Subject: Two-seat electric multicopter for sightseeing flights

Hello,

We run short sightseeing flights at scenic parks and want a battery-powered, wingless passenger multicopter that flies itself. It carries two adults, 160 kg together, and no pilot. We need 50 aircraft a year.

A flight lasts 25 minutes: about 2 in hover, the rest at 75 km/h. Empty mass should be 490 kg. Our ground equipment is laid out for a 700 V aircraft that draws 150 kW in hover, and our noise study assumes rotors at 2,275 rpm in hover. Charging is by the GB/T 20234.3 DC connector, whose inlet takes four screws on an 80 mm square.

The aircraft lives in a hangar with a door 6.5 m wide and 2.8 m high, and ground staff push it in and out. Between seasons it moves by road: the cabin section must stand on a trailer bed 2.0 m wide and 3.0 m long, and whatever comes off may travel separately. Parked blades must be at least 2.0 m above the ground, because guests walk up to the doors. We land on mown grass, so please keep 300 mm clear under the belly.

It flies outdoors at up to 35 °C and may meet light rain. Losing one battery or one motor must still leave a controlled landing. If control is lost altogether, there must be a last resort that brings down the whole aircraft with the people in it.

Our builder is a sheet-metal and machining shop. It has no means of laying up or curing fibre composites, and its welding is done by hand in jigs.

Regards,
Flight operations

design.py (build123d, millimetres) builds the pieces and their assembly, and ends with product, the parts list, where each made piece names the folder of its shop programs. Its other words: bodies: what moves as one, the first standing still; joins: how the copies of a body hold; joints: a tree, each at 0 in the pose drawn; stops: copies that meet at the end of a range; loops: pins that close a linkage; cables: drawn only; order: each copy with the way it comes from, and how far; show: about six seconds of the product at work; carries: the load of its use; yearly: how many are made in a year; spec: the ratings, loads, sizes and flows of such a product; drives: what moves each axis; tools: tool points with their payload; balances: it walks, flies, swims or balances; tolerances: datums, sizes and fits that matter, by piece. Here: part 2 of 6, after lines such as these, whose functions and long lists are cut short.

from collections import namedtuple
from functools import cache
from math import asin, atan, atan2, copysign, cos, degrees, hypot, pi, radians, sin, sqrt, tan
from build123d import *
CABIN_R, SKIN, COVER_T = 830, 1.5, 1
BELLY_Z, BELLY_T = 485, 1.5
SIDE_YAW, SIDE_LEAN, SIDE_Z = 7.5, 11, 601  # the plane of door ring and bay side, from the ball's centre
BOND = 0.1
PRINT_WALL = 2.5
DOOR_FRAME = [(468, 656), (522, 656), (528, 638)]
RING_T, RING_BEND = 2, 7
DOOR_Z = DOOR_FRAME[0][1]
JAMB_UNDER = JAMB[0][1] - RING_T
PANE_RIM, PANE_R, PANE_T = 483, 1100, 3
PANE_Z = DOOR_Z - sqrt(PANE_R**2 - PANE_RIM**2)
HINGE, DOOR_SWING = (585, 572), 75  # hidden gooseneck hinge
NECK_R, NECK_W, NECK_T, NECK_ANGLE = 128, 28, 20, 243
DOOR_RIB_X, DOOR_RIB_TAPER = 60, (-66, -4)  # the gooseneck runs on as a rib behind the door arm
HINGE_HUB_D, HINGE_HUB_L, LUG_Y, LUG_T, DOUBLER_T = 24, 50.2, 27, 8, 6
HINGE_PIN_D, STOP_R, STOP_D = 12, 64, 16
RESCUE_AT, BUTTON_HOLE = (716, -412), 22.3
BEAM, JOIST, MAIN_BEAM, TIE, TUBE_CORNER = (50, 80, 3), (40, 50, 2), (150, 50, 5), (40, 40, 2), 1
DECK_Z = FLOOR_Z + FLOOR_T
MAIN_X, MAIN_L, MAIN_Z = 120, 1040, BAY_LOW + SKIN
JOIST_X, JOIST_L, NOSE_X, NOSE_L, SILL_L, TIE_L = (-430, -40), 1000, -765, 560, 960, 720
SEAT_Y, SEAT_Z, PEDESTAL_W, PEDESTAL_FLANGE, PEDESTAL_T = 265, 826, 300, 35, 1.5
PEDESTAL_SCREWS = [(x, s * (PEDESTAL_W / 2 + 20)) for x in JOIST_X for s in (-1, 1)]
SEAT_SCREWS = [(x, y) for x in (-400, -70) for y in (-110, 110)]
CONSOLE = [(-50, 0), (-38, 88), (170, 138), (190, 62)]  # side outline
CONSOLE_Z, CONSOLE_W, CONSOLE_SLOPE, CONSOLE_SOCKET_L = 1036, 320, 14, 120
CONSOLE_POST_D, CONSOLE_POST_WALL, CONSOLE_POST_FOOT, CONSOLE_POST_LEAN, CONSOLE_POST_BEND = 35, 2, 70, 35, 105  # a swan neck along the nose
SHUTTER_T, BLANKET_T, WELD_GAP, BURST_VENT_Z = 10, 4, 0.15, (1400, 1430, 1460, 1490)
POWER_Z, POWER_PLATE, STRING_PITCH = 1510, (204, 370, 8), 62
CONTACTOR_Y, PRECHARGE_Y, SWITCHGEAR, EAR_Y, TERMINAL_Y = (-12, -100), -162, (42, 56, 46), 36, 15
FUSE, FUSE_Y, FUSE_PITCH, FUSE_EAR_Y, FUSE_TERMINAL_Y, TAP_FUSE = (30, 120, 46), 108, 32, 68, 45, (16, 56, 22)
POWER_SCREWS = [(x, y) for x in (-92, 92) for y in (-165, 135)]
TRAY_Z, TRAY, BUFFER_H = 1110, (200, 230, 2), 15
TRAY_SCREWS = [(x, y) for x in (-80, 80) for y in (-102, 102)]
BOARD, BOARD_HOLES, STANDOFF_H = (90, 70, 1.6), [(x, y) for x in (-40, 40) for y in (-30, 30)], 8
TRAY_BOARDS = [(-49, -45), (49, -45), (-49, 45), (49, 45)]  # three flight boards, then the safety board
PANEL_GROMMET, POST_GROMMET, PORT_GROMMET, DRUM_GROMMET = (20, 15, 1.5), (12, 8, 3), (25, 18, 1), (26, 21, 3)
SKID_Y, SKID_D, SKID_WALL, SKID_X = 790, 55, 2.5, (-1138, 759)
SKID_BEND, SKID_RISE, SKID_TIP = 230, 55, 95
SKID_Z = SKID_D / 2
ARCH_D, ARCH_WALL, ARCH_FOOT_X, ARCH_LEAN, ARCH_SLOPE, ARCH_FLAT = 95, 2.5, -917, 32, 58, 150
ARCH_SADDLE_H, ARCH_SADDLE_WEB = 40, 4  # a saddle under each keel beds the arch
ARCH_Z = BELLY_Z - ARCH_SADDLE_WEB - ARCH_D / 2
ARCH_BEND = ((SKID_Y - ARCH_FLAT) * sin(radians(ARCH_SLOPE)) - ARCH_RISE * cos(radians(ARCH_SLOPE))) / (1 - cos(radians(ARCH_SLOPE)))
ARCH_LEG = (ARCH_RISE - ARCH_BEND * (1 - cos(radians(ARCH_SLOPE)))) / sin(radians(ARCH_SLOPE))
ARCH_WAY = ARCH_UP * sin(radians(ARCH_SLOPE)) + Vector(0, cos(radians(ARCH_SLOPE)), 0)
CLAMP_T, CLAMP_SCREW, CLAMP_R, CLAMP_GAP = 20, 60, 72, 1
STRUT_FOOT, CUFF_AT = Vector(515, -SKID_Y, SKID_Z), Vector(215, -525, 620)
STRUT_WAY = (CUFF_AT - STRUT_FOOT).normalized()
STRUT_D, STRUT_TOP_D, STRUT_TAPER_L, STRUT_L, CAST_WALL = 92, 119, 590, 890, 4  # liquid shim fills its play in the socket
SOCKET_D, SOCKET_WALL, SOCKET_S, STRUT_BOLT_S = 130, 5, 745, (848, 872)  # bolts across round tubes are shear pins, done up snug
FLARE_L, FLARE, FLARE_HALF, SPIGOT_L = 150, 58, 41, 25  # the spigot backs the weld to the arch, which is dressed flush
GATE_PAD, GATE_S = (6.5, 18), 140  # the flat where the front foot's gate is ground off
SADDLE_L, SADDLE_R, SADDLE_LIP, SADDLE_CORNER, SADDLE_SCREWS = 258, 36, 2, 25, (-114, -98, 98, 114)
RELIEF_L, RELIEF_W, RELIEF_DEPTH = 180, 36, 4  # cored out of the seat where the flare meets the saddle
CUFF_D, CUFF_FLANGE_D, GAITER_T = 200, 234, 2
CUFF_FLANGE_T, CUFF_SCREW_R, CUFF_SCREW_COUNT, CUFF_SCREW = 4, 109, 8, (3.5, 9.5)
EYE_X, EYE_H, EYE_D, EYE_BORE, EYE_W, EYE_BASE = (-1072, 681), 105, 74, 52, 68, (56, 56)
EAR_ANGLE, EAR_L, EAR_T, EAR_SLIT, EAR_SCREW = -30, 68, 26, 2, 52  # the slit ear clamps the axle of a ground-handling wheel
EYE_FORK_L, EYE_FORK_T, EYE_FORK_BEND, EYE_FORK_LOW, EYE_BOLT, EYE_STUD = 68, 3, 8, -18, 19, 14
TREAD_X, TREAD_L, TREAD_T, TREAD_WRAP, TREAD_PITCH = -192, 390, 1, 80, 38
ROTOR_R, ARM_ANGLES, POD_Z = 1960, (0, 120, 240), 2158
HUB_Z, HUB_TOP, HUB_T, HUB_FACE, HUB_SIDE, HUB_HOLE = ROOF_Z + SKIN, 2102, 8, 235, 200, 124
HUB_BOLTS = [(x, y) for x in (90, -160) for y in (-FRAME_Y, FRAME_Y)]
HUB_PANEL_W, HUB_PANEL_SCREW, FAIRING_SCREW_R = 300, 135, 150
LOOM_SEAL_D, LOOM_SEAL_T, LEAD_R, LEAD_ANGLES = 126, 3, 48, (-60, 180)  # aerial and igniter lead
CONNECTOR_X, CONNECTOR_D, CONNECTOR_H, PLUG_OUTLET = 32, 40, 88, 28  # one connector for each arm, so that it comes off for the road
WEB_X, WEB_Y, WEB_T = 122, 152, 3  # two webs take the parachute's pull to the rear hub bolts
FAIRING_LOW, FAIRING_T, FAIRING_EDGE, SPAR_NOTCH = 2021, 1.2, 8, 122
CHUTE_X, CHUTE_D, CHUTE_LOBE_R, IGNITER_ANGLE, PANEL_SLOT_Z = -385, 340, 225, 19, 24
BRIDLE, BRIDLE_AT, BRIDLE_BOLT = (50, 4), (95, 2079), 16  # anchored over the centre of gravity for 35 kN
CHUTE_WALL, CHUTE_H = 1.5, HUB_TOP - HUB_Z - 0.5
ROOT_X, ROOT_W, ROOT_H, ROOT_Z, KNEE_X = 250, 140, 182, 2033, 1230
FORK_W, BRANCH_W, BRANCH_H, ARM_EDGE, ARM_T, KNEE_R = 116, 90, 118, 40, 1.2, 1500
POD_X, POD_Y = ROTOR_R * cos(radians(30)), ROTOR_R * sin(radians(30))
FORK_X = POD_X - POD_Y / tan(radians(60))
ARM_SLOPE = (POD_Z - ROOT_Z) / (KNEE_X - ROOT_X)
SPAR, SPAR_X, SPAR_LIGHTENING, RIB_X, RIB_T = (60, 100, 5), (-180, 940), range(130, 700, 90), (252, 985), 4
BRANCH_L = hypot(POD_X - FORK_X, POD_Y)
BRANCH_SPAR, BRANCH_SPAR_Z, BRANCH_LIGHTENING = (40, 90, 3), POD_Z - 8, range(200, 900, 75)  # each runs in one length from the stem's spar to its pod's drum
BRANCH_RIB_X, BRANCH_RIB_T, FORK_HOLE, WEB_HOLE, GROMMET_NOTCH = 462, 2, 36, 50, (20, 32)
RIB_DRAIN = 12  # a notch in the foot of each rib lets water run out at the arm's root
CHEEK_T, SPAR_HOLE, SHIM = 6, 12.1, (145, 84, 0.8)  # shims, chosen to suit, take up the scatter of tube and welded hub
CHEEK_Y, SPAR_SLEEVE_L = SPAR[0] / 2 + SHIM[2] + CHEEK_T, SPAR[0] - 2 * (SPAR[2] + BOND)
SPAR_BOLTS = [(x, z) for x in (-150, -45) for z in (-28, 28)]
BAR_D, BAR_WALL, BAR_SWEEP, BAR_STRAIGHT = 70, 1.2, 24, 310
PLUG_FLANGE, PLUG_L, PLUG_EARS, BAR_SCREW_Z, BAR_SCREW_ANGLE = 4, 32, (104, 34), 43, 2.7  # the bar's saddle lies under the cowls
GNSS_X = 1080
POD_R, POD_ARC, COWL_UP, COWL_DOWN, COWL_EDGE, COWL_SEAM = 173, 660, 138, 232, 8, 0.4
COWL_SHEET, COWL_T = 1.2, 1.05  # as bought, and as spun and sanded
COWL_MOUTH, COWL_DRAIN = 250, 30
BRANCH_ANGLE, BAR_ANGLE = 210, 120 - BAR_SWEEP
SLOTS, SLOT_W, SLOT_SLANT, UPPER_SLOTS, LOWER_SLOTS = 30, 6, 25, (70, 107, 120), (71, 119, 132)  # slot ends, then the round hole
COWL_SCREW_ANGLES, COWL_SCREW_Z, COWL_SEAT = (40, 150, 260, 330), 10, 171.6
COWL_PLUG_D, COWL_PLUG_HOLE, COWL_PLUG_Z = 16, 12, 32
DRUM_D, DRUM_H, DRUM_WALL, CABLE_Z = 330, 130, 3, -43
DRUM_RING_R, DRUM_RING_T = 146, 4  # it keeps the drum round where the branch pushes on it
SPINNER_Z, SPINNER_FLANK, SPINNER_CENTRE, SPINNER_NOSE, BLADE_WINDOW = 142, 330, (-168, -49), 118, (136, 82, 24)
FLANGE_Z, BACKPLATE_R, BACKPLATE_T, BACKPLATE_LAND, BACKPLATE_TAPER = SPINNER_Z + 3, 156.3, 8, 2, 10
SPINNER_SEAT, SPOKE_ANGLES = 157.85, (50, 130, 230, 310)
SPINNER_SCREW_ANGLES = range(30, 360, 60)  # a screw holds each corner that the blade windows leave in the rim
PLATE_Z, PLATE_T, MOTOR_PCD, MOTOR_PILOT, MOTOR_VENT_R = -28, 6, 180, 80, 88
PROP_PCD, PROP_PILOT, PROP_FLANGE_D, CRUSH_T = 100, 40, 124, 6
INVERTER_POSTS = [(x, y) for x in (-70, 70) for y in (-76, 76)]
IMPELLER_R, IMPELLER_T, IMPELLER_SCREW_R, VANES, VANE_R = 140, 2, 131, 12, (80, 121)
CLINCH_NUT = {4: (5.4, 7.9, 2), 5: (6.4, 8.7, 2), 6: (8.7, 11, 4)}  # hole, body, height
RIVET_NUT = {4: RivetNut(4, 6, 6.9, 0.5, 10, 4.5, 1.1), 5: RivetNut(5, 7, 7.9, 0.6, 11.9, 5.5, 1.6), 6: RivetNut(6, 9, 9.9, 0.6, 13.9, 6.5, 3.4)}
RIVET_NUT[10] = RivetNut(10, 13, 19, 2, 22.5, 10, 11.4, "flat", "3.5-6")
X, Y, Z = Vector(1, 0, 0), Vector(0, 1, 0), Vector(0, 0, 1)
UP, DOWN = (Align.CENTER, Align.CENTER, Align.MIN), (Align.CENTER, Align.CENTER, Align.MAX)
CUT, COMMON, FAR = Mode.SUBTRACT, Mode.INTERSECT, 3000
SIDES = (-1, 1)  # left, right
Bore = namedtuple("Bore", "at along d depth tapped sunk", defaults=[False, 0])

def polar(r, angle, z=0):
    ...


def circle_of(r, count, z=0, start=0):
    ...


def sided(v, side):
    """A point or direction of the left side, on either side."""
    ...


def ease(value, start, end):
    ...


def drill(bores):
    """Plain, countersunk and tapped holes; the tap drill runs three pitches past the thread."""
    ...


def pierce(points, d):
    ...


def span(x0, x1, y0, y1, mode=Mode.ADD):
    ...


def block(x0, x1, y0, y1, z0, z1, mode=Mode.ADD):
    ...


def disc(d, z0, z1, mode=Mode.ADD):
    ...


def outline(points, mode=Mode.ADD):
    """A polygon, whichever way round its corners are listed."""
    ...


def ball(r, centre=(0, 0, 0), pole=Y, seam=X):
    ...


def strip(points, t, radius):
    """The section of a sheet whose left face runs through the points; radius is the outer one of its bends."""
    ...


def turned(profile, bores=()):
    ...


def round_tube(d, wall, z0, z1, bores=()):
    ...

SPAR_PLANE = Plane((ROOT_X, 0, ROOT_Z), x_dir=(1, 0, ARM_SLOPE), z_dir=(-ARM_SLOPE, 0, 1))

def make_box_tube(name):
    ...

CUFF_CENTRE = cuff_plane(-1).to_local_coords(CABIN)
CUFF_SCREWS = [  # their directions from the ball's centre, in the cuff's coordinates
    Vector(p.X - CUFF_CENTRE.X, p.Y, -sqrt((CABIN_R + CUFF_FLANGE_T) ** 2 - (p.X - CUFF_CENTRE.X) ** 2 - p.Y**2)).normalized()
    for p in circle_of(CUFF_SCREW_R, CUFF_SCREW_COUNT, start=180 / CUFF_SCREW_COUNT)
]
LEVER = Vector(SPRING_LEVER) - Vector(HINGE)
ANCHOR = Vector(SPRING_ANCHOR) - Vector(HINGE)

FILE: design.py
STOP = polar(STOP_R, NECK_ANGLE - DOOR_SWING - degrees(asin((NECK_W + STOP_D) / 2 / STOP_R)))
NECK_HOLES = [Bore(LEVER + Z * NECK_T / 2, -Z, 5, 10, True)]
LUG_HOLES = [Bore(ANCHOR, Z, 5, LUG_T + 2, True)]


def make_gooseneck():
    """About the hinge pin: the bow clears the jamb, the short lever takes the gas spring, the rib is bonded to the pane."""
    with BuildSketch() as rib:
        for shift, mode in (((0, 0), Mode.ADD), (DOOR_RIB_TAPER, CUT)):
            with Locations(Vector(0, PANE_Z) + Vector(shift) - Vector(HINGE)):
                Circle(PANE_R - PANE_T - 2 * BOND, mode=mode)
        span(DOOR_RIB_X - HINGE[0], DOOR_FRAME[0][0] - 1 - HINGE[0], 0, FAR, COMMON)
    with BuildPart() as neck:
        with BuildSketch():
            Circle(NECK_R + NECK_W / 2)
            Circle(NECK_R - NECK_W / 2, mode=CUT)
            outline([(0, 0), polar(FAR, 125), polar(FAR, NECK_ANGLE)], COMMON)
            span(-FAR, FAR, DOOR_Z - RING_T - DOUBLER_T - HINGE[1], FAR, CUT)
            with Locations(polar(NECK_R / 2 - 0.5, NECK_ANGLE)):
                SlotCenterToCenter(NECK_R - 1, NECK_W, rotation=NECK_ANGLE)
            SlotCenterPoint(LEVER / 2, LEVER, 18)
            add(rib.sketch)
            Circle(HINGE_HUB_D / 2 + 10)
            Circle(HINGE_HUB_D / 2 + 0.15, mode=CUT)
        extrude(amount=NECK_T / 2, both=True)
        drill(NECK_HOLES)
    return neck.part


HINGE_HUB = [(7, 0, 0.5), (HINGE_HUB_D / 2, 0, 0.5), (HINGE_HUB_D / 2, HINGE_HUB_L, 0.5), (7, HINGE_HUB_L, 0.5)]


def make_hinge_hub():
    return turned(HINGE_HUB)


def make_hinge_lug():
    skin, jamb = SIDE_Z - SKIN - HINGE[1], JAMB_UNDER - HINGE[1]
    with BuildPart() as lug:
        with BuildSketch() as plate:
            outline([(-76, jamb), (-50, jamb), (-38, skin + 10), (-38, skin), (190, skin), (190, 0), (170, -48), (140, -48), (110, 0), (40, 0), (14, -18), (-14, -18), (-76, 30)])
            fillet(plate.vertices().filter_by(lambda v: v.Y < 1), 8)
            pierce([(0, 0)], HINGE_PIN_D + 0.2)
            pierce([STOP], STOP_D + 0.2)
        extrude(amount=LUG_T)
        drill(LUG_HOLES)
    return lug.part


def make_door_stop():
    with BuildPart() as stop:
        Cylinder(STOP_D / 2, 2 * (LUG_Y + LUG_T))
    return stop.part


# ---------------------------------------------------------------- inside the cabin

def make_seat_pedestal():
    """A folded hat that crumples in a hard landing."""
    half, high = PEDESTAL_W / 2, SEAT_Z - DECK_Z
    hat = [(-half - PEDESTAL_FLANGE, PEDESTAL_T), (-half, PEDESTAL_T), (-half, high), (half, high), (half, PEDESTAL_T), (half + PEDESTAL_FLANGE, PEDESTAL_T)]
    middle = sum(JOIST_X) / 2
    with BuildPart() as pedestal:
        extrude(Plane.YZ.offset(middle) * strip(hat, PEDESTAL_T, 3 + PEDESTAL_T), JOIST_X[1] - middle + JOIST[0] / 2, both=True)
        drill([Bore((x, y, -1), Z, 7, FAR) for x, y in PEDESTAL_SCREWS + SEAT_SCREWS] + [Bore((middle, 0, -1), Z, 200, FAR)])
        drill([Bore((middle + x, -half - 1, high / 2), Y, 100, PEDESTAL_W + 2) for x in (-135, 0, 135)])
    return pedestal.part


def make_pedestal_web():
    """It keeps the hat from swaying sideways."""
    half, high = PEDESTAL_W / 2 - PEDESTAL_T - 0.15, SEAT_Z - DECK_Z - PEDESTAL_T - 0.15
    with BuildPart() as web:
        with BuildSketch(Plane.YZ) as sheet:
            span(-half, half, 3, high)
            chamfer(sheet.vertices(), 6)
            pierce([(0, high / 2)], 120)
        extrude(amount=PEDESTAL_T)
    return web.part


CONSOLE_CABLE_Z = 36
CONSOLE_POST_HOLES = [Bore((CONSOLE_POST_D / 2 + 1, 0, CONSOLE_CABLE_Z), -X, POST_GROMMET[0], 10)]
CONSOLE_MOUTH = (Vector(CONSOLE[0]) + Vector(CONSOLE[1])) / 2
CONSOLE_SOCKET = Plane((CONSOLE_MOUTH.X, 0, CONSOLE_MOUTH.Y), x_dir=Y, z_dir=X.rotate(Axis.Y, -CONSOLE_SLOPE))
CONSOLE_POST_TURN = 90 + CONSOLE_POST_LEAN - CONSOLE_SLOPE


def console_post_straights():
    """The foot, the leaning stem, and the end that lies in the console's socket."""
    stem, end = polar(1, 90 + CONSOLE_POST_LEAN), polar(1, CONSOLE_SLOPE)
    bends = (2 * polar(1, CONSOLE_POST_LEAN) - X + polar(1, 90 + CONSOLE_SLOPE)) * CONSOLE_POST_BEND
    rest = CONSOLE_MOUTH + Y * (CONSOLE_Z - DECK_Z - CONSOLE_POST_FOOT) + end * CONSOLE_SOCKET_L - bends
    return CONSOLE_POST_FOOT, rest.cross(end).Z / stem.cross(end).Z, rest.cross(stem).Z / end.cross(stem).Z


def console_post_path():
    foot, *straights = console_post_straights()
    with BuildLine() as path:
        line = Line((0, 0), (0, foot))
        for turn, length in zip((CONSOLE_POST_LEAN, -CONSOLE_POST_TURN), straights):
            bend = JernArc(line @ 1, line % 1, CONSOLE_POST_BEND, turn)
            line = Line(bend @ 1, bend @ 1 + (bend % 1) * length)
    return Plane.XZ * path.wire()


def make_console_post():
    with BuildPart() as post:
        with BuildSketch():
            Circle(CONSOLE_POST_D / 2)
            Circle(CONSOLE_POST_D / 2 - CONSOLE_POST_WALL, mode=CUT)
        sweep(path=console_post_path())
        drill(CONSOLE_POST_HOLES)
    return post.part


DISPLAY_PLANE = Plane(
    ((CONSOLE[2][0] + CONSOLE[3][0]) / 2, 0, (CONSOLE[2][1] + CONSOLE[3][1]) / 2),
    x_dir=Y,
    z_dir=(CONSOLE[2][1] - CONSOLE[3][1], 0, CONSOLE[3][0] - CONSOLE[2][0]),
)


def console_socket():
    with BuildPart() as socket:
        disc(CONSOLE_POST_D + 8, -12, CONSOLE_SOCKET_L + 3)
        for wide, high in ((CONSOLE_W / 2 - 1, 16), (16, 39)):
            block(-wide, wide, -high, high, CONSOLE_SOCKET_L - 10, CONSOLE_SOCKET_L - 7)
    return socket.part


def make_console():
    with BuildPart() as console:
        for inset, mode in ((0, Mode.ADD), (PRINT_WALL, CUT)):
            with BuildPart(mode=mode) as form:
                with BuildSketch(Plane.XZ):
                    outline(CONSOLE)
                    if inset:
                        offset(amount=-inset, kind=Kind.INTERSECTION)
                extrude(amount=CONSOLE_W / 2 - inset, both=True)
                fillet(form.edges(), 8 - inset)
        with Locations(CONSOLE_SOCKET):  # the socket for the post, on a cross of ribs
            add(console_socket())
        drill([Bore(CONSOLE_SOCKET.offset(-20).origin, CONSOLE_SOCKET.z_dir, d, CONSOLE_SOCKET_L + 20 + deeper) for d, deeper in ((CONSOLE_POST_D + 0.3, 0), (CONSOLE_POST_D - 8, 3))])
        with BuildSketch(DISPLAY_PLANE):
            RectangleRounded(260, 40, 5)
        extrude(amount=-6, mode=CUT)
    return console.part


SWITCH_POD, SWITCH_X = (120, 90, 62), 29


def make_switch_pod():
    """On each door pillar, z toward the middle of the cabin."""
    with BuildPart() as pod:
        for inset, mode in ((0, Mode.ADD), (PRINT_WALL, CUT)):
            with BuildSketch():
                RectangleRounded(SWITCH_POD[0] - 2 * inset, SWITCH_POD[1] - 2 * inset, 24 - inset)
            extrude(amount=SWITCH_POD[2] - inset, mode=mode)
        add(ball(CABIN_R - SKIN - BOND, (0, 0, CABIN_R - SKIN)), mode=COMMON)
        drill([Bore((s * SWITCH_X, 0, 10), Z, BUTTON_HOLE, 80) for s in SIDES] + [Bore((0, 0, 14), Y, 14, 80)])
    return pod.part


STRING_X = [k * STRING_PITCH for k in (-1, 0, 1)]
FUSE_X = [(k - 2.5) * FUSE_PITCH for k in range(6)]
TAP_FUSES = [(x + STRING_PITCH / 2, CONTACTOR_Y[0]) for x in STRING_X] + [(-s * STRING_PITCH / 2, CONTACTOR_Y[1]) for s in SIDES]  # precharge, then converters
SWITCHGEAR_SCREWS = [(x, y + s * EAR_Y) for x, y in [(x, y) for x in STRING_X for y in CONTACTOR_Y] + TAP_FUSES for s in SIDES]
SWITCHGEAR_SCREWS += [(x, FUSE_Y + s * FUSE_EAR_Y) for x in FUSE_X for s in SIDES] + [(x + s * 22, PRECHARGE_Y) for x in STRING_X for s in SIDES]
POWER_PLATE_HOLES = [Bore((x, y, POWER_PLATE[2]), -Z, 4, POWER_PLATE[2] + 2, True) for x, y in POWER_SCREWS + SWITCHGEAR_SCREWS]


def make_power_plate():
    with BuildPart() as plate:
        with BuildSketch():
            RectangleRounded(*POWER_PLATE[:2], 5)
        extrude(amount=POWER_PLATE[2])
        drill(POWER_PLATE_HOLES)
    return plate.part


BUSBAR_W, BUSBAR_T = 20, 3
PLUS_Y, MINUS_Y = (y + TERMINAL_Y for y in CONTACTOR_Y)
FUSE_FEEDS = [(x, FUSE_Y - FUSE_TERMINAL_Y) for x in FUSE_X]


def make_busbar():
    """The plus pole: it joins the three contactors to the six fuses."""
    with BuildPart() as bar:
        with BuildSketch():
            for x, y in ((STRING_X[-1], PLUS_Y), FUSE_FEEDS[-1]):
                SlotCenterPoint((0, y), (x, y), BUSBAR_W)
            for x in STRING_X:
                span(x - 8, x + 8, PLUS_Y, FUSE_FEEDS[0][1])
            pierce([(x, PLUS_Y) for x in STRING_X], 5.5)
            pierce(FUSE_FEEDS, 6.6)
        extrude(amount=BUSBAR_T)
    return bar.part


def make_return_bar():
    with BuildPart() as bar:
        with BuildSketch():
            SlotCenterPoint((0, MINUS_Y), (STRING_X[-1], MINUS_Y), BUSBAR_W)
            pierce([(x, MINUS_Y) for x in STRING_X], 5.5)
        extrude(amount=BUSBAR_T)
    return bar.part


TRAY_STANDOFFS = [(x + u, y + v) for x, y in TRAY_BOARDS for u, v in BOARD_HOLES]


def make_avionics_tray():
    with BuildPart() as tray:
        with BuildSketch():
            RectangleRounded(*TRAY[:2], 8)
            pierce(TRAY_SCREWS, 4.5)
            pierce(TRAY_STANDOFFS, 4.2)  # M3 clinch standoffs
        extrude(amount=TRAY[2])
    return tray.part


def make_board():
    with BuildPart() as board:
        with BuildSketch():
            Rectangle(*BOARD[:2])
            pierce(BOARD_HOLES, 3.2)
        extrude(amount=BOARD[2])
    return board.part


# ---------------------------------------------------------------- landing gear

def bent_tube(d, wall, x0, x1, radius, angle, tail):
    """Straight along x from x0 to x1, then both ends bend toward +y and run on straight."""
    with BuildPart() as tube:
        with BuildLine() as path:
            if x1 > x0:
                Line((x0, 0), (x1, 0))
            for x, s in ((x0, -1), (x1, 1)):
                bend = JernArc((x, 0), (s, 0), radius, s * angle)
                Line(bend @ 1, bend @ 1 + (bend % 1) * tail)
        with BuildSketch(Plane(path.wire() @ 0, x_dir=Z, z_dir=path.wire() % 0)):
            Circle(d / 2)
            Circle(d / 2 - wall, mode=CUT)
        sweep(path=path.wire())
    return tube.part


def rake(way):
    """How far a leg leans along its skid."""
    return degrees(asin(way.X))


def saddle_x(way):
    return SADDLE_R * tan(radians(rake(way)))


def foot_plane(x, way, side):
    """x along the skid, y toward the leg."""
    return Plane((x, side * SKID_Y, SKID_Z), x_dir=X, z_dir=X.cross(sided(way, side)))


FEET = [(ARCH_FOOT_X, ARCH_WAY), (STRUT_FOOT.X, STRUT_WAY)]


def skid_holes(side):
    holes = [Bore((x + s * EYE_BOLT, -SKID_D / 2 - 1, 0), Y, 8.5, SKID_D + 6) for x in EYE_X for s in SIDES]
    for x, way in FEET:
        out = foot_plane(x, way, side).y_dir
        holes += [Bore(X * (x + saddle_x(way) + u) + out * SKID_D / 2, -out, RIVET_NUT[6].hole, SKID_WALL + 5) for u in SADDLE_SCREWS]
    return holes


def make_skid(side):
    with BuildPart() as skid:
        add(bent_tube(SKID_D, SKID_WALL, *SKID_X, SKID_BEND, SKID_RISE, SKID_TIP), rotation=(90, 0, 0))
        drill(skid_holes(side))
    return skid.part


def make_front_arch():
    return bent_tube(ARCH_D, ARCH_WALL, -ARCH_FLAT, ARCH_FLAT, ARCH_BEND, ARCH_SLOPE, ARCH_LEG - FLARE_L)


def leg_plane(way, s, tilt=1):
    """Across the leg, s above the skid's axis; tilt 0 lies along the skid, 1 square to the leg."""
    return Plane(polar(s, 90 - rake(way)), x_dir=polar(1, -rake(way) * tilt), z_dir=polar(1, 90 - rake(way) * tilt))


def flare(way, r, spread, foot_half, top_half):
    """From a long oval on the skid to the leg."""
    wires = []
    for k in range(9):
        u, tilt = k / 8, ease(k, 1, 8)
        along = r / cos(radians(rake(way) * (1 - tilt))) + spread * (1 - u) ** 3
        wires.append(Wire.make_ellipse(along, top_half + (foot_half - top_half) * (1 - u) ** 2, leg_plane(way, FLARE_L * u, tilt)))
    return Solid.make_loft(wires)


def foot_form(way, r, leg):
    """The outside of a foot: saddle, flare, and the turned outline (r, s) that follows."""
    with BuildPart() as foot:
        with BuildSketch(Plane.YZ.offset(saddle_x(way))):
            Circle(SADDLE_R)
        extrude(amount=SADDLE_L, both=True)
        with BuildSketch(), Locations((saddle_x(way), SADDLE_LIP + SADDLE_R)):
            RectangleRounded(SADDLE_L, 2 * SADDLE_R, SADDLE_CORNER)
        extrude(amount=SKID_D, both=True, mode=COMMON)
        add(flare(way, r, FLARE, FLARE_HALF, r))
        add(leg_plane(way, 0) * turned(leg))
        block(-FAR, FAR, -FAR, SADDLE_LIP, -FAR, FAR, CUT)
    return foot.part


def foot_pocket(way, r):
    """The seat on the skid, and the pocket above it that thins the flare."""
    with BuildPart() as pocket:
        with Locations((saddle_x(way), 0)):
            Cylinder(SKID_D / 2 + RELIEF_DEPTH, RELIEF_L, rotation=(0, 90, 0))
        chamfer(pocket.edges().filter_by(GeomType.CIRCLE), RELIEF_DEPTH + 1)
        block(-FAR, FAR, 0, FAR, -RELIEF_W / 2, RELIEF_W / 2, COMMON)
        add(flare(way, r - CAST_WALL - 0.8, FLARE - 2, FLARE_HALF - CAST_WALL, FLARE_HALF - CAST_WALL - 1))
        split(bisect_by=leg_plane(way, FLARE_L - 20), keep=Keep.BOTTOM)
        Cylinder(SKID_D / 2 + BOND, 2 * SADDLE_L, rotation=(0, 90, 0))
    return pocket.part


def leg_bore(way, profile):
    return leg_plane(way, 0) * turned([(0, 12), (31, 12), (38.5, 34), *profile, (0, profile[-1][1])])


def saddle_holes(way):
    """Drilled from the seat, and countersunk there to clear the rivet nuts' heads."""
    return [Bore((saddle_x(way) + u, SKID_D / 2 - 1, 0), Y, 7, 15, sunk=14) for u in SADDLE_SCREWS]


SPIGOT_R = ARCH_D / 2 - ARCH_WALL - 0.4
FOOT_LEG = [(0, FLARE_L), (SPIGOT_R, FLARE_L), (SPIGOT_R, FLARE_L + SPIGOT_L, 1), (0, FLARE_L + SPIGOT_L)]
FOOT_BORE = [(SPIGOT_R - CAST_WALL, 100), (SPIGOT_R - CAST_WALL, FLARE_L + SPIGOT_L + 80)]
STRUT_LEG = [(0, FLARE_L), (STRUT_D / 2, FLARE_L), (STRUT_TOP_D / 2, STRUT_TAPER_L), (STRUT_TOP_D / 2, STRUT_L, 1), (0, STRUT_L)]
STRUT_BORE = [(STRUT_D / 2 - CAST_WALL - 1, 100), (STRUT_D / 2 - CAST_WALL, FLARE_L + 5), (STRUT_TOP_D / 2 - CAST_WALL, STRUT_TAPER_L), (STRUT_TOP_D / 2 - CAST_WALL, STRUT_L + 80)]
STRUT_HOLES = saddle_holes(STRUT_WAY) + [Bore(leg_plane(STRUT_WAY, s).origin + Z * a * 61, -Z * a, 10.5, 12) for s in STRUT_BOLT_S for a in SIDES]


def make_front_foot():
    with BuildPart() as foot:
        add(foot_form(ARCH_WAY, ARCH_D / 2, FOOT_LEG))
        with Locations(Rot(0, 0, -rake(ARCH_WAY)) * Pos(0, GATE_S, ARCH_D / 2 - 0.7)):
            Box(*GATE_PAD, 2)
        add(foot_pocket(ARCH_WAY, ARCH_D / 2), mode=CUT)
        add(leg_bore(ARCH_WAY, FOOT_BORE), mode=CUT)
        drill(saddle_holes(ARCH_WAY))
    return foot.part


def make_rear_strut():
    with BuildPart() as strut:
        add(foot_form(STRUT_WAY, STRUT_D / 2, STRUT_LEG))
        add(foot_pocket(STRUT_WAY, STRUT_D / 2), mode=CUT)
        add(leg_bore(STRUT_WAY, STRUT_BORE), mode=CUT)
        drill(STRUT_HOLES)
    return strut.part


def socket_plane(side):
    """At the socket's mouth, x toward its short side."""
    way = sided(STRUT_WAY, side)
    return Plane(sided(STRUT_FOOT, side) + way * SOCKET_S, x_dir=Z - way * way.Z, z_dir=way)


SOCKET_L = (MAIN_Z - SKID_Z) / STRUT_WAY.Z - SOCKET_S
SOCKET_MITRE = 90 - degrees(asin(STRUT_WAY.Z))


def socket_holes(side):
    plane = socket_plane(side)
    across = plane.to_local_coords(plane.origin + foot_plane(0, STRUT_WAY, side).z_dir)
    return [Bore(Z * (s - SOCKET_S) + across * a * (SOCKET_D / 2 + 1), -across * a, 10.5, 12) for s in STRUT_BOLT_S for a in SIDES]


def make_strut_socket(side):
    with BuildPart() as socket:
        add(round_tube(SOCKET_D, SOCKET_WALL, 0, 2 * SOCKET_L, socket_holes(side)))
        split(bisect_by=Plane((0, 0, SOCKET_L), z_dir=(sin(radians(SOCKET_MITRE)), 0, cos(radians(SOCKET_MITRE)))), keep=Keep.BOTTOM)
    return socket.part


def make_strut_cuff():
    with BuildPart() as cuff:
        disc(CUFF_FLANGE_D, 0, 200)
        add(ball(CABIN_R + CUFF_FLANGE_T, CUFF_CENTRE), mode=COMMON)
        disc(CUFF_D, 0, 200)
        fillet(cuff.edges().group_by(Axis.Z)[0], 4)
        add(ball(CABIN_R + BOND, CUFF_CENTRE), mode=CUT)
        disc(CUFF_D - 2 * PRINT_WALL, 3, 200, CUT)
        disc(CUFF_D - 40, 0, 3, CUT)
        drill([Bore(CUFF_CENTRE + way * (CABIN_R - 1), way, CUFF_SCREW[0] + 0.5, CUFF_FLANGE_T + 2) for way in CUFF_SCREWS])
    return cuff.part


def make_strut_gaiter():
    with BuildPart() as gaiter:
        disc(CUFF_D - 12, -GAITER_T, 0)
        disc(STRUT_TOP_D - 1, -GAITER_T, 0, CUT)
    return gaiter.part


ARCH_SADDLE_TOP = BELLY_Z - ARCH_Z
CLAMP_TOP = ARCH_SADDLE_TOP - ARCH_SADDLE_H - CLAMP_GAP
CLAMP_HOLES = [Bore((s * CLAMP_SCREW, CLAMP_TOP, 0), -Y, 10, 22, True) for s in SIDES]
ARCH_SADDLE_HOLES = [Bore((s * CLAMP_SCREW, ARCH_SADDLE_TOP, 0), -Y, 11, ARCH_SADDLE_H + 5) for s in SIDES]


def arch_saddle_outline():
    with BuildSketch() as view:
        span(-CLAMP_R, CLAMP_R, ARCH_SADDLE_TOP - ARCH_SADDLE_H, ARCH_SADDLE_TOP)
        Circle(ARCH_D / 2, mode=CUT)
    return view.sketch


def make_arch_saddle():
    """It keeps the arch round where the keel bears on it."""
    with BuildPart() as saddle:
        extrude(arch_saddle_outline(), CLAMP_T / 2, both=True)
        drill(ARCH_SADDLE_HOLES)
    return saddle.part


def make_arch_clamp():
    """Its legs stop short of the saddle, so that the screws, done up to 6 N m, squeeze the arch."""
    with BuildPart() as clamp:
        with BuildSketch():
            for r, mode in ((CLAMP_R, Mode.ADD), (ARCH_D / 2, CUT)):
                Circle(r, mode=mode)
                span(-r, r, 0, ARCH_D, mode)
            span(-FAR, FAR, CLAMP_TOP, FAR, CUT)
        extrude(amount=CLAMP_T / 2, both=True)
        drill(CLAMP_HOLES)
    return clamp.part


EAR = Plane.XY.rotated((0, 0, EAR_ANGLE))
EAR_SEAT = EAR.from_local_coords((EAR_SCREW, EAR_T / 2))
EYE_HOLES = [Bore(EAR_SEAT, -EAR.y_dir, 6.6, EAR_T / 2), Bore(EAR_SEAT, -EAR.y_dir, 6, EAR_T + 6, True), *(Bore((s * EYE_STUD, -EYE_BASE[1], 0), Y, 8, 16, True) for s in SIDES)]
EYE_FORK_TOP, EYE_FORK_HALF = EYE_H - EYE_BASE[1], SKID_D / 2 + EYE_FORK_T


def eye_outline():
    with BuildSketch() as eye:
        with Locations(EAR.location * Pos(EAR_L / 2, 0)):
            RectangleRounded(EAR_L, EAR_T, 9)
        Circle(EYE_D / 2)
        span(-EYE_BASE[0] / 2, EYE_BASE[0] / 2, -EYE_BASE[1], 0)
        fillet(eye.vertices().filter_by(lambda v: hypot(v.X, v.Y) < EYE_D / 2 + 8 and abs(v.Y) > 1), 8.5)
    return eye.sketch


def make_eye_ring():
    """About its bore, with the ear toward +x. It overhangs the fork on both sides."""
    with BuildPart() as ring:
        extrude(eye_outline(), EYE_W / 2, both=True)
        disc(EYE_BORE, -EYE_W, EYE_W, CUT)
        chamfer(ring.edges().filter_by(GeomType.CIRCLE).filter_by(lambda e: abs(e.radius - EYE_BORE / 2) < 0.01), 1)
        with Locations(EAR):
            block(0, FAR, -EAR_SLIT / 2, EAR_SLIT / 2, -EYE_W, EYE_W, CUT)
        drill(EYE_HOLES)
    return ring.part


def make_eye_fork():
    """About the skid's axis, which it straddles."""
    corners = [(s * EYE_FORK_HALF, z) for s, z in ((-1, EYE_FORK_LOW), (-1, EYE_FORK_TOP), (1, EYE_FORK_TOP), (1, EYE_FORK_LOW))]
    with BuildPart() as fork:
        extrude(Plane.YZ * strip(corners, EYE_FORK_T, EYE_FORK_BEND), EYE_FORK_L / 2, both=True)
        fillet(fork.edges().filter_by(Axis.Y).group_by(Axis.Z)[0], 8)
        drill([Bore((s * EYE_BOLT, -SKID_D, 0), Y, 9, 2 * SKID_D) for s in SIDES] + [Bore((s * EYE_STUD, 0, 0), Z, 9, EYE_H) for s in SIDES])
    return fork.part


TREAD_R = SKID_D / 2 + BOND


def tread_slots():
    """In the flat strip."""
    return [[(x + 12, -36), (x + 30, -36), (x - 12, 36), (x - 30, 36)] for x in (TREAD_PITCH * (k - 4) for k in range(9))]


def make_skid_tread():
    with BuildPart() as tread:
        with BuildSketch(Plane.XZ.rotated((-TREAD_WRAP, 0, 0))):
            span(-TREAD_L / 2, TREAD_L / 2, TREAD_R, TREAD_R + TREAD_T)
        revolve(axis=Axis.X, revolution_arc=2 * TREAD_WRAP)
        for (x0, y0), (x1, _), (x2, y1), _ in tread_slots():
            for u in (k / 6 for k in range(7)):
                with BuildSketch(Plane.XZ.rotated((-degrees((y0 + u * (y1 - y0)) / (TREAD_R + TREAD_T / 2)), 0, 0))):
                    span(x0 + u * (x2 - x1), x1 + u * (x2 - x1), TREAD_R - 1, TREAD_R + 2)
            loft(mode=CUT)
    return tread.part


# ---------------------------------------------------------------- hub

def hub_corners(face, side):
    half = (side - face * cos(radians(60))) / sin(radians(60))
    return [Vector(face, s * half).rotate(Axis.Z, a) for a in ARM_ANGLES for s in SIDES]


PANEL_ANGLES = [a + 60 for a in ARM_ANGLES]
HUB_EDGE_HOLES = [Bore(Vector(HUB_SIDE, s * HUB_PANEL_SCREW, HUB_T / 2).rotate(Axis.Z, a), polar(-1, a), 4, 10, True) for a in PANEL_ANGLES for s in SIDES]
FAIRING_SCREWS = [polar(FAIRING_SCREW_R, a) for a in ARM_ANGLES]
CONNECTORS, LEADS = [polar(CONNECTOR_X, a) for a in ARM_ANGLES], [polar(LEAD_R, a) for a in LEAD_ANGLES]
HUB_TOP_HOLES = HUB_EDGE_HOLES + [Bore(p + Z * HUB_T, -Z, 4, HUB_T + 2, True) for p in FAIRING_SCREWS]


def make_lower_hub_plate():
    with BuildPart() as plate:
        with BuildSketch():
            outline(hub_corners(HUB_FACE, HUB_SIDE))
            pierce(CONNECTORS, CONNECTOR_D + 0.4)
            pierce(LEADS, 10)
            pierce(HUB_BOLTS, 13.5)
        extrude(amount=HUB_T)
        drill(HUB_EDGE_HOLES)
    return plate.part


def make_upper_hub_plate():
    with BuildPart() as plate:
        with BuildSketch() as plan:
            outline(hub_corners(HUB_FACE, HUB_SIDE))
            fillet(plan.vertices(), 20)
            Circle(LOOM_SEAL_D / 2 + 1, mode=CUT)
            pierce(HUB_BOLTS, 40)  # a socket reaches the nuts
            with Locations((BRIDLE_AT[0], 0)):
                RectangleRounded(BRIDLE_BOLT + 2 * BRIDLE[1] + 4, BRIDLE[0] + 8, 5, mode=CUT)
        extrude(amount=HUB_T)
        drill(HUB_TOP_HOLES)
    return plate.part

def make_loom_seal():
    """It keeps the rain out of the cabin: the arms' sockets squeeze it, and it grips two leads."""
    with BuildPart() as seal:
        with BuildSketch():
            Circle(LOOM_SEAL_D / 2)
            pierce(CONNECTORS, CONNECTOR_D)
            pierce(LEADS, 3.5)
        extrude(amount=LOOM_SEAL_T)
    return seal.part


CHEEK_HOLES = [Bore((p.X, p.Z, CHEEK_T / 2), -Z, SPAR_HOLE, CHEEK_T + 5) for x, z in SPAR_BOLTS for p in [SPAR_PLANE.from_local_coords((x, 0, z))]]
CHEEK_HOLES.append(Bore((*BRIDLE_AT, CHEEK_T / 2), -Z, BRIDLE_BOLT + 0.2, CHEEK_T + 7))


def make_hub_cheek():
    with BuildPart() as cheek:
        with BuildSketch():
            span(70, HUB_FACE, HUB_Z + HUB_T, HUB_TOP - HUB_T)
        extrude(amount=CHEEK_T / 2, both=True)
        drill(CHEEK_HOLES)
    return cheek.part


def make_hub_web():
    with BuildPart() as web:
        with BuildSketch(Plane.YZ):
            span(CHEEK_Y, WEB_Y, HUB_Z + HUB_T, HUB_TOP - HUB_T)
        extrude(amount=WEB_T / 2, both=True)
    return web.part


HUB_PANEL_SCREWS = [(s * HUB_PANEL_SCREW, z) for s in SIDES for z in (HUB_Z + HUB_T / 2, HUB_TOP - HUB_T / 2)]


def make_hub_panel():
    with BuildPart() as panel:
        with BuildSketch(Plane.YZ):
            span(-HUB_PANEL_W / 2, HUB_PANEL_W / 2, HUB_Z + 0.3, HUB_TOP - 0.3)
            pierce(HUB_PANEL_SCREWS, 4.5)
            with Locations(*[(s * 55, HUB_Z + PANEL_SLOT_Z) for s in SIDES]):
                RectangleRounded(86, 22, 6, mode=CUT)
        extrude(amount=SKIN)
    return panel.part


def fairing_form(inset, low):
    """Three lobes over the hub, and a round one over the parachute."""
    with BuildPart() as form:
        with BuildSketch(Plane.XY.offset(low)) as plan:
            outline(hub_corners(ROOT_X - 3 - inset, HUB_SIDE + 12 - inset))
            with Locations((CHUTE_X, 0)):
                Circle(CHUTE_LOBE_R - inset)
            span(CHUTE_X, -150, inset - 170, 170 - inset)
            fillet(plan.vertices().filter_by(lambda v: v.X > -150), 50 - inset)
            fillet(plan.vertices().filter_by(lambda v: v.X < -150), 20 + inset)
        extrude(amount=HUB_TOP + FAIRING_T - inset - low)
        fillet(form.edges().group_by(Axis.Z)[-1], FAIRING_EDGE - inset)
    return form.part


FAIRING_HOLES = [
    Bore((CHUTE_X, 0, HUB_TOP - 1), Z, CHUTE_D - 4, 5),
    Bore(LEADS[0] + Z * (HUB_TOP - 1), Z, 8.5, 5),
    Bore((BRIDLE_AT[0], 0, HUB_TOP - 1), Z, BRIDLE[0] + 12, 5),
    *(Bore(p + Z * (HUB_TOP - 1), Z, 5, 5) for p in FAIRING_SCREWS),
    Bore((ROOT_X - 8, 0, ROOT_Z - 1), X, SPAR_NOTCH, 10),
]


def make_hub_fairing():
    with BuildPart() as fairing:
        add(fairing_form(0, FAIRING_LOW))
        add(fairing_form(FAIRING_T, FAIRING_LOW - 1), mode=CUT)
        drill(FAIRING_HOLES)
        with BuildSketch(Plane.XZ), Locations((-(ROOT_X - 4) / 2, ROOT_Z - 1)):  # the notches for the two front spars, from the side
            Ellipse(SPAR_NOTCH / 2 * sin(radians(60)) + 1, SPAR_NOTCH / 2)
        extrude(amount=FAR, both=True, mode=CUT)
    return fairing.part


LID_D, BRIDLE_END = CHUTE_D + 20, CHUTE_D / 2 - 50
CHUTE_PORT = [Bore(polar(CHUTE_D / 2 + 1, IGNITER_ANGLE, PANEL_SLOT_Z), polar(-1, IGNITER_ANGLE), 24, 14)]


def make_parachute_can():
    return round_tube(CHUTE_D, CHUTE_WALL, 0, CHUTE_H, CHUTE_PORT)


def make_parachute_lid():
    with BuildPart() as lid:
        with BuildSketch():
            Circle(LID_D / 2)
            span(BRIDLE_END - 0.5, FAR, -BRIDLE[0] / 2 - 0.5, BRIDLE[0] / 2 + 0.5, CUT)
        extrude(amount=SKIN)
    return lid.part


def make_bridle():
    """From its eye on the anchor bolt, over the fairing, to the canopy: it peels off and meets no edge."""
    (width, t), (x, z), top = BRIDLE, BRIDLE_AT, HUB_TOP + FAIRING_T + BRIDLE[1]
    with BuildPart() as bridle:
        with BuildSketch(Plane.XZ):
            add(strip([(CHUTE_X + BRIDLE_END, top), (x + t / 2, top), (x + t / 2, z)], t, 2 * t))
            with Locations(BRIDLE_AT):
                Circle(BRIDLE_BOLT / 2 + t)
                Circle(BRIDLE_BOLT / 2, mode=CUT)
        extrude(amount=width / 2, both=True)
    return bridle.part


# ---------------------------------------------------------------- arms, with the stem along +x from the hub's axis

def stem_section(x):
    """Width, underside and top of the stem at x."""
    middle = ROOT_Z + (x - ROOT_X) * ARM_SLOPE
    high = ROOT_H + (BRANCH_H - ROOT_H) * (x - ROOT_X) / (KNEE_X - ROOT_X)
    return ROOT_W + (FORK_W - ROOT_W) * (x - ROOT_X) / (FORK_X - ROOT_X), middle - high / 2, middle + high / 2


def arm_plan(inset):
    """The Y from above; it runs on past the root, and out to the pods' axes."""
    half = BRANCH_W / 2 - inset
    with BuildSketch() as plan:
        outline([(x, s * (stem_section(x)[0] / 2 - inset)) for x, s in ((100, -1), (FORK_X, -1), (FORK_X, 1), (100, 1))])
        for s in SIDES:
            with Locations(Location((FORK_X, 0), 60 * s)):
                span(0, BRANCH_L, -half, half)
        for s in SIDES:
            fillet(plan.vertices().sort_by_distance((FORK_X - 20, s * FORK_W / 2))[0], 200 + inset)
        fillet(plan.vertices().sort_by_distance((FORK_X + 50, 0))[0], 200 + inset)
    return plan.sketch


def arm_side(start, end, side, inset=0):
    """From the side: all below (side 1) or above (-1) a line that rises along the stem and levels out at the knee."""
    slope = (end - start) / (KNEE_X - ROOT_X)
    start, end = start - side * inset * hypot(1, slope), end - side * inset
    knee = (ROOT_X + (end - start) / slope, end)
    with BuildSketch() as view:
        outline([(0, start - slope * ROOT_X), knee, (FAR, end), (FAR, POD_Z - side * 400), (0, POD_Z - side * 400)])
        fillet(view.vertices().sort_by_distance(knee)[0], KNEE_R - side * inset)
    return Plane.XZ * view.sketch


def arm_form(side, inset):
    """The upper (1) or lower (-1) face of the arm, with walls that run on past the seam."""
    back = POD_Z - side * 300
    with BuildPart() as form:
        extrude(Plane.XY.offset(back) * arm_plan(inset), side * 700)
        extrude(arm_side(ROOT_Z + side * ROOT_H / 2, POD_Z + side * BRANCH_H / 2, side, inset), FAR, both=True, mode=COMMON)
        ends = [Vector(100, 0), Vector(POD_X, POD_Y), Vector(POD_X, -POD_Y)]
        crown = [e for f in form.faces() if side * f.normal_at().Z > 0.9 for e in f.edges()]
        rim = [e for e in crown if crown.count(e) == 1 and all(hypot(e.center().X - p.X, e.center().Y - p.Y) > 5 for p in ends)]
        fillet(rim, ARM_EDGE - inset)
    return form.part


GNSS_HOLE = [Bore((GNSS_X, 0, stem_section(GNSS_X)[2] + 2), -Z, 10, 8)]


def make_arm_shell(side):
    with BuildPart() as shell:
        add(arm_form(side, 0))
        add(arm_form(side, ARM_T), mode=CUT)
        extrude(arm_side(ROOT_Z, POD_Z, side, -0.1), FAR, both=True, mode=CUT)  # half the seam's root gap
        split(bisect_by=Plane.YZ.offset(ROOT_X))
        with Locations((POD_X, POD_Y), (POD_X, -POD_Y)):
            disc(DRUM_D + 0.2, 0, FAR, CUT)
        if side > 0:
            drill(GNSS_HOLE)
    return shell.part


def make_arm_rib(x):
    (_, _, top), (width, under, _) = stem_section(x), stem_section(x + RIB_T)
    play = 2 * ARM_T + 0.2
    with BuildPart() as rib:
        with BuildSketch(Plane.YZ):
            with Locations((0, (top + under) / 2)):
                RectangleRounded(width - play, top - under - play, ARM_EDGE - ARM_T + 0.6)
            with Locations((0, ROOT_Z + (x + RIB_T / 2 - ROOT_X) * ARM_SLOPE)):
                Rectangle(SPAR[0] + 0.3, SPAR[1] * hypot(1, ARM_SLOPE) + RIB_T * ARM_SLOPE + 0.3, mode=CUT)
            pierce([(0, under)], RIB_DRAIN)
        extrude(amount=RIB_T)
    return rib.part


BRANCH_MITRE = 30
BRANCH_START = SPAR[0] / 2 / cos(radians(BRANCH_MITRE))


def make_branch_spar(hand):
    """Along x from the fork. It is mitred to the side of the stem's spar, coped to the drum, and notched for the drum's grommet."""
    with BuildPart() as spar:
        add(make_box_tube("Branch spar"))
        split(bisect_by=Plane((BRANCH_START, 0, 0), z_dir=polar(1, hand * BRANCH_MITRE)))
        with Locations((BRANCH_L, 0)):
            Cylinder(DRUM_D / 2, DRUM_H, mode=CUT)
        with BuildSketch(), Locations((BRANCH_L - DRUM_D / 2, 0)):
            RectangleRounded(*GROMMET_NOTCH, 6)
        extrude(amount=-DRUM_H, mode=CUT)
    return spar.part


def make_branch_rib():
    """It holds the skin on the branch spar."""
    play = 2 * (ARM_T + BOND)
    with BuildPart() as rib:
        with BuildSketch(Plane.YZ):
            RectangleRounded(BRANCH_W - play, BRANCH_H - play, ARM_EDGE - ARM_T - BOND)
            with Locations((0, BRANCH_SPAR_Z - POD_Z)):
                RectangleRounded(BRANCH_SPAR[0] + 2 * WELD_GAP, BRANCH_SPAR[1] + 2 * WELD_GAP, BRANCH_SPAR[2] + TUBE_CORNER, mode=CUT)
            span(-RIB_DRAIN / 2, RIB_DRAIN / 2, -BRANCH_H / 2, 0, CUT)
        extrude(amount=BRANCH_RIB_T)
    return rib.part


def make_spar_shim():
    with BuildPart() as shim:
        with BuildSketch():
            with Locations((sum(x for x, _ in SPAR_BOLTS) / len(SPAR_BOLTS), 0)):
                RectangleRounded(*SHIM[:2], 6)
            pierce(SPAR_BOLTS, 13)
        extrude(amount=SHIM[2] / 2, both=True)
    return shim.part


BAR_BEND = (ROTOR_R / 2 - BAR_STRAIGHT * cos(radians(BAR_SWEEP))) / sin(radians(BAR_SWEEP))
BAR_TAIL = BAR_STRAIGHT - DRUM_D / 2 - PLUG_FLANGE
BAR_CROWN = POD_X + BAR_STRAIGHT * sin(radians(BAR_SWEEP)) + BAR_BEND * (1 - cos(radians(BAR_SWEEP)))


def make_ring_bar():
    return bent_tube(BAR_D, BAR_WALL, 0, 0, BAR_BEND, BAR_SWEEP, BAR_TAIL)


PLUG_R = BAR_D / 2 - BAR_WALL - BOND
PLUG_BLANK_R, PLUG_BORE_R = PLUG_EARS[0] / 2 + 1, PLUG_R - 3.4
BAR_PLUG = [(PLUG_BORE_R, -PLUG_FLANGE), (PLUG_BLANK_R, -PLUG_FLANGE), (PLUG_BLANK_R, PLUG_FLANGE), (PLUG_R, PLUG_FLANGE), (PLUG_R, PLUG_L, 1), (PLUG_BORE_R, PLUG_L)]
BAR_SCREWS = [(a * BAR_SCREW_ANGLE, s * BAR_SCREW_Z) for s in SIDES for a in SIDES]
BAR_SCREW_R = DRUM_D / 2 + PLUG_FLANGE - 0.2
BAR_PLUG_HOLES = [Bore(Vector(z, 0, -DRUM_D / 2) + out * (BAR_SCREW_R + 0.8), -out, 6.6, 8, sunk=15) for a, z in BAR_SCREWS for out in [Z.rotate(Axis.X, a)]]


def plug_outline():
    with BuildSketch() as flange:
        Circle(BAR_D / 2)
        RectangleRounded(*PLUG_EARS, 9)
        fillet(flange.vertices().filter_by(lambda v: abs(v.X) < BAR_D / 2), 7)
    return flange.sketch


def make_bar_plug():
    """Its saddle is hollowed to the drum, and is screwed on from outside."""
    with BuildPart() as plug:
        add(turned(BAR_PLUG))
        extrude(plug_outline(), PLUG_L, both=True, mode=COMMON)
        with Locations((0, 0, -DRUM_D / 2)):
            Cylinder(DRUM_D / 2, DRUM_H, rotation=(0, 90, 0), mode=CUT)
        drill(BAR_PLUG_HOLES)
    return plug.part


# ---------------------------------------------------------------- pods

COWL_SCREWS = [(a, s * COWL_SCREW_Z) for s in SIDES for a in COWL_SCREW_ANGLES]
DRUM_HOLES = [
    Bore(polar(DRUM_D / 2 + 1, a, z), polar(-1, a), d, 14)
    for a, z, d in [*((a, z, 6) for a, z in COWL_SCREWS), *((BAR_ANGLE + a, z, CLINCH_NUT[6][0]) for a, z in BAR_SCREWS), *((BRANCH_ANGLE, s * CABLE_Z, DRUM_GROMMET[0]) for s in SIDES)]
]


def make_pod_drum():
    """Turned over, it serves the other hand."""
    return round_tube(DRUM_D, DRUM_WALL, -DRUM_H / 2, DRUM_H / 2, DRUM_HOLES)


def make_drum_ring():
    outside = DRUM_D / 2 - DRUM_WALL - 0.2
    return round_tube(2 * outside, outside - DRUM_RING_R, 0, DRUM_RING_T)


MOTOR_VENTS = circle_of(MOTOR_VENT_R, 8, start=22.5)
MOTOR_PLATE_HOLES = [Bore((x, y, PLATE_Z), Z, 5, PLATE_T + 2, True) for x, y in INVERTER_POSTS]


def make_motor_plate():
    with BuildPart() as plate:
        with BuildSketch(Plane.XY.offset(PLATE_Z)):
            Circle(DRUM_D / 2 - DRUM_WALL - 0.2)
            Circle(MOTOR_PILOT / 2 + 0.2, mode=CUT)
            pierce(circle_of(MOTOR_PCD / 2, 8), 9)
            pierce(MOTOR_VENTS, 44)
            pierce(circle_of(138, 18), 34)
        extrude(amount=PLATE_T)
        drill(MOTOR_PLATE_HOLES)
    return plate.part


def cowl_section(high, inset):
    with BuildSketch() as section:
        with Locations((POD_R - POD_ARC, 0)):
            Circle(POD_ARC - inset)
        span(0, FAR, COWL_SEAM, high - inset, COMMON)
        fillet(section.vertices().group_by(Axis.Y)[-1].sort_by(Axis.X)[-1], COWL_EDGE - inset)
    return section.sketch


def radial(angle, r=0):
    """A plane seen from outside the pod: x to the right, y up."""
    return Plane(polar(r, angle), x_dir=polar(1, angle + 90), z_dir=polar(1, angle))


def slot_group(heights):
    """Three neighbouring slots seen square on: the two ends of each, and its round hole."""
    middle = (heights[0] + heights[1]) / 2
    girth = [POD_R - POD_ARC + sqrt(POD_ARC**2 - z * z) for z in heights]
    return [[(r * sin(2 * pi * k / SLOTS + (z - middle) * tan(radians(SLOT_SLANT)) / POD_R), z) for r, z in zip(girth, heights)] for k in (-1, 0, 1)]


SLOT_ANGLES = range(0, 360, 3 * 360 // SLOTS)


def branch_notch():
    with BuildSketch() as notch:
        RectangleRounded(BRANCH_W + 3, BRANCH_H + 3, ARM_EDGE + 1.5)
    return notch.sketch


def bar_notch():
    with BuildSketch() as notch:
        Circle(BAR_D / 2 + 1)
    return notch.sketch


COWL_PLUG_WAY = Vector(sqrt(POD_ARC**2 - COWL_PLUG_Z**2), 0, COWL_PLUG_Z) / POD_ARC
COWL_PLUG_AT = X * (POD_R - POD_ARC) + COWL_PLUG_WAY * POD_ARC


def cowl_holes(high, hand):
    """For the screws; the upper cowl also has an inspection hole."""
    plug = [Bore(COWL_PLUG_AT + COWL_PLUG_WAY, -COWL_PLUG_WAY, COWL_PLUG_HOLE, 8)] if high == COWL_UP else []
    return [Bore(polar(POD_R + 1, hand * a, COWL_SCREW_Z), polar(-1, hand * a), 4.5, 6) for a in COWL_SCREW_ANGLES] + plug


def cowl(high, mouth, heights, hand):
    """Seam down; hand 1 has the branch at 210 degrees, -1 is its mirror image."""
    with BuildSketch() as slots:
        for start, end, hole in slot_group(heights):
            SlotCenterPoint((Vector(start) + Vector(end)) / 2, end, SLOT_W)
            with Locations(hole):
                Circle(SLOT_W / 2)
    with BuildPart() as shell:
        with BuildSketch(Plane.XZ):
            add(cowl_section(high, 0))
            add(cowl_section(high, COWL_T), mode=CUT)
            span(0, mouth / 2, 0, FAR, CUT)
        revolve(axis=Axis.Z)
        cuts = [radial(a, 140) * face for a in SLOT_ANGLES for face in slots.faces()]
        cuts += [radial(hand * BRANCH_ANGLE, 140) * branch_notch().face(), radial(hand * BAR_ANGLE, 140) * bar_notch().face()]
        extrude(cuts, 50, mode=CUT)
        drill(cowl_holes(high, hand))
    return shell.part


def make_upper_cowl(hand):
    return cowl(COWL_UP, COWL_MOUTH, UPPER_SLOTS, hand)


def make_lower_cowl(hand):
    return cowl(COWL_DOWN, COWL_DRAIN, LOWER_SLOTS, -hand)


def spinner_section(inset):
    flank = Vector(SPINNER_CENTRE)
    nose = Vector(0, flank.Y + sqrt((SPINNER_FLANK - SPINNER_NOSE) ** 2 - flank.X**2))
    blend = nose + (nose - flank).normalized() * (SPINNER_NOSE - inset)
    rim, tip = (flank.X + sqrt((SPINNER_FLANK - inset) ** 2 - flank.Y**2), 0), (0, nose.Y + SPINNER_NOSE - inset)
    with BuildSketch() as section:
        with BuildLine():
            RadiusArc(tip, blend, SPINNER_NOSE - inset)
            RadiusArc(blend, rim, SPINNER_FLANK - inset)
            Polyline(rim, (0, 0), tip)
        make_face()
    return section.sketch


def blade_window():
    with BuildSketch() as window:
        RectangleRounded(BLADE_WINDOW[0], 2 * BLADE_WINDOW[1], BLADE_WINDOW[2])
    return window.sketch


SPINNER_HOLES = [Bore(polar(BACKPLATE_R + 3, a, FLANGE_Z - SPINNER_Z + BACKPLATE_T / 2), polar(-1, a), 4.5, 8) for a in SPINNER_SCREW_ANGLES]
BACKPLATE_HOLES = [Bore(polar(BACKPLATE_R, a, BACKPLATE_T / 2), polar(-1, a), 4, 10, True) for a in SPINNER_SCREW_ANGLES]
IMPELLER_SCREWS = [polar(IMPELLER_SCREW_R, a) for a in SPOKE_ANGLES]
BACKPLATE_HOLES += [Bore(p, Z, 4, BACKPLATE_T + 2, True) for p in IMPELLER_SCREWS]
PROP_SCREWS = circle_of(PROP_PCD / 2, 6)


def make_spinner():
    with BuildPart() as spinner:
        with BuildSketch(Plane.YZ):
            add(spinner_section(0))
            add(spinner_section(COWL_T), mode=CUT)
        revolve(axis=Axis.Z)
        extrude(radial(0) * blade_window(), POD_R, both=True, mode=CUT)
        drill(SPINNER_HOLES)
    return spinner.part


def backplate_blank():
    with BuildPart() as plate:
        with BuildSketch() as windows:
            Circle(BACKPLATE_R - 12)
            Circle(PROP_FLANGE_D / 2 + 4, mode=CUT)
            for a in SPOKE_ANGLES[:2]:
                Rectangle(FAR, 14, rotation=a, mode=CUT)
            fillet(windows.vertices().filter_by(lambda v: abs(v.Y) > 1), 8)
        spokes = extrude(amount=BACKPLATE_T, mode=Mode.PRIVATE)
        with BuildSketch():
            Circle(BACKPLATE_R)
            Circle(PROP_PILOT / 2 + 0.1, mode=CUT)
            pierce(PROP_SCREWS, 8.5)
        extrude(amount=BACKPLATE_T)
        add(spokes, mode=CUT)
    return plate.part


def backplate_rim(z):
    return BACKPLATE_R - (z - BACKPLATE_LAND) * tan(radians(BACKPLATE_TAPER))


def make_backplate():
    """Its rim is tapered, so that the spinner's screws clamp on metal."""
    with BuildPart() as plate:
        add(backplate_blank())
        Cone(backplate_rim(0), backplate_rim(BACKPLATE_T), BACKPLATE_T, align=UP, mode=COMMON)
        drill(BACKPLATE_HOLES)
    return plate.part
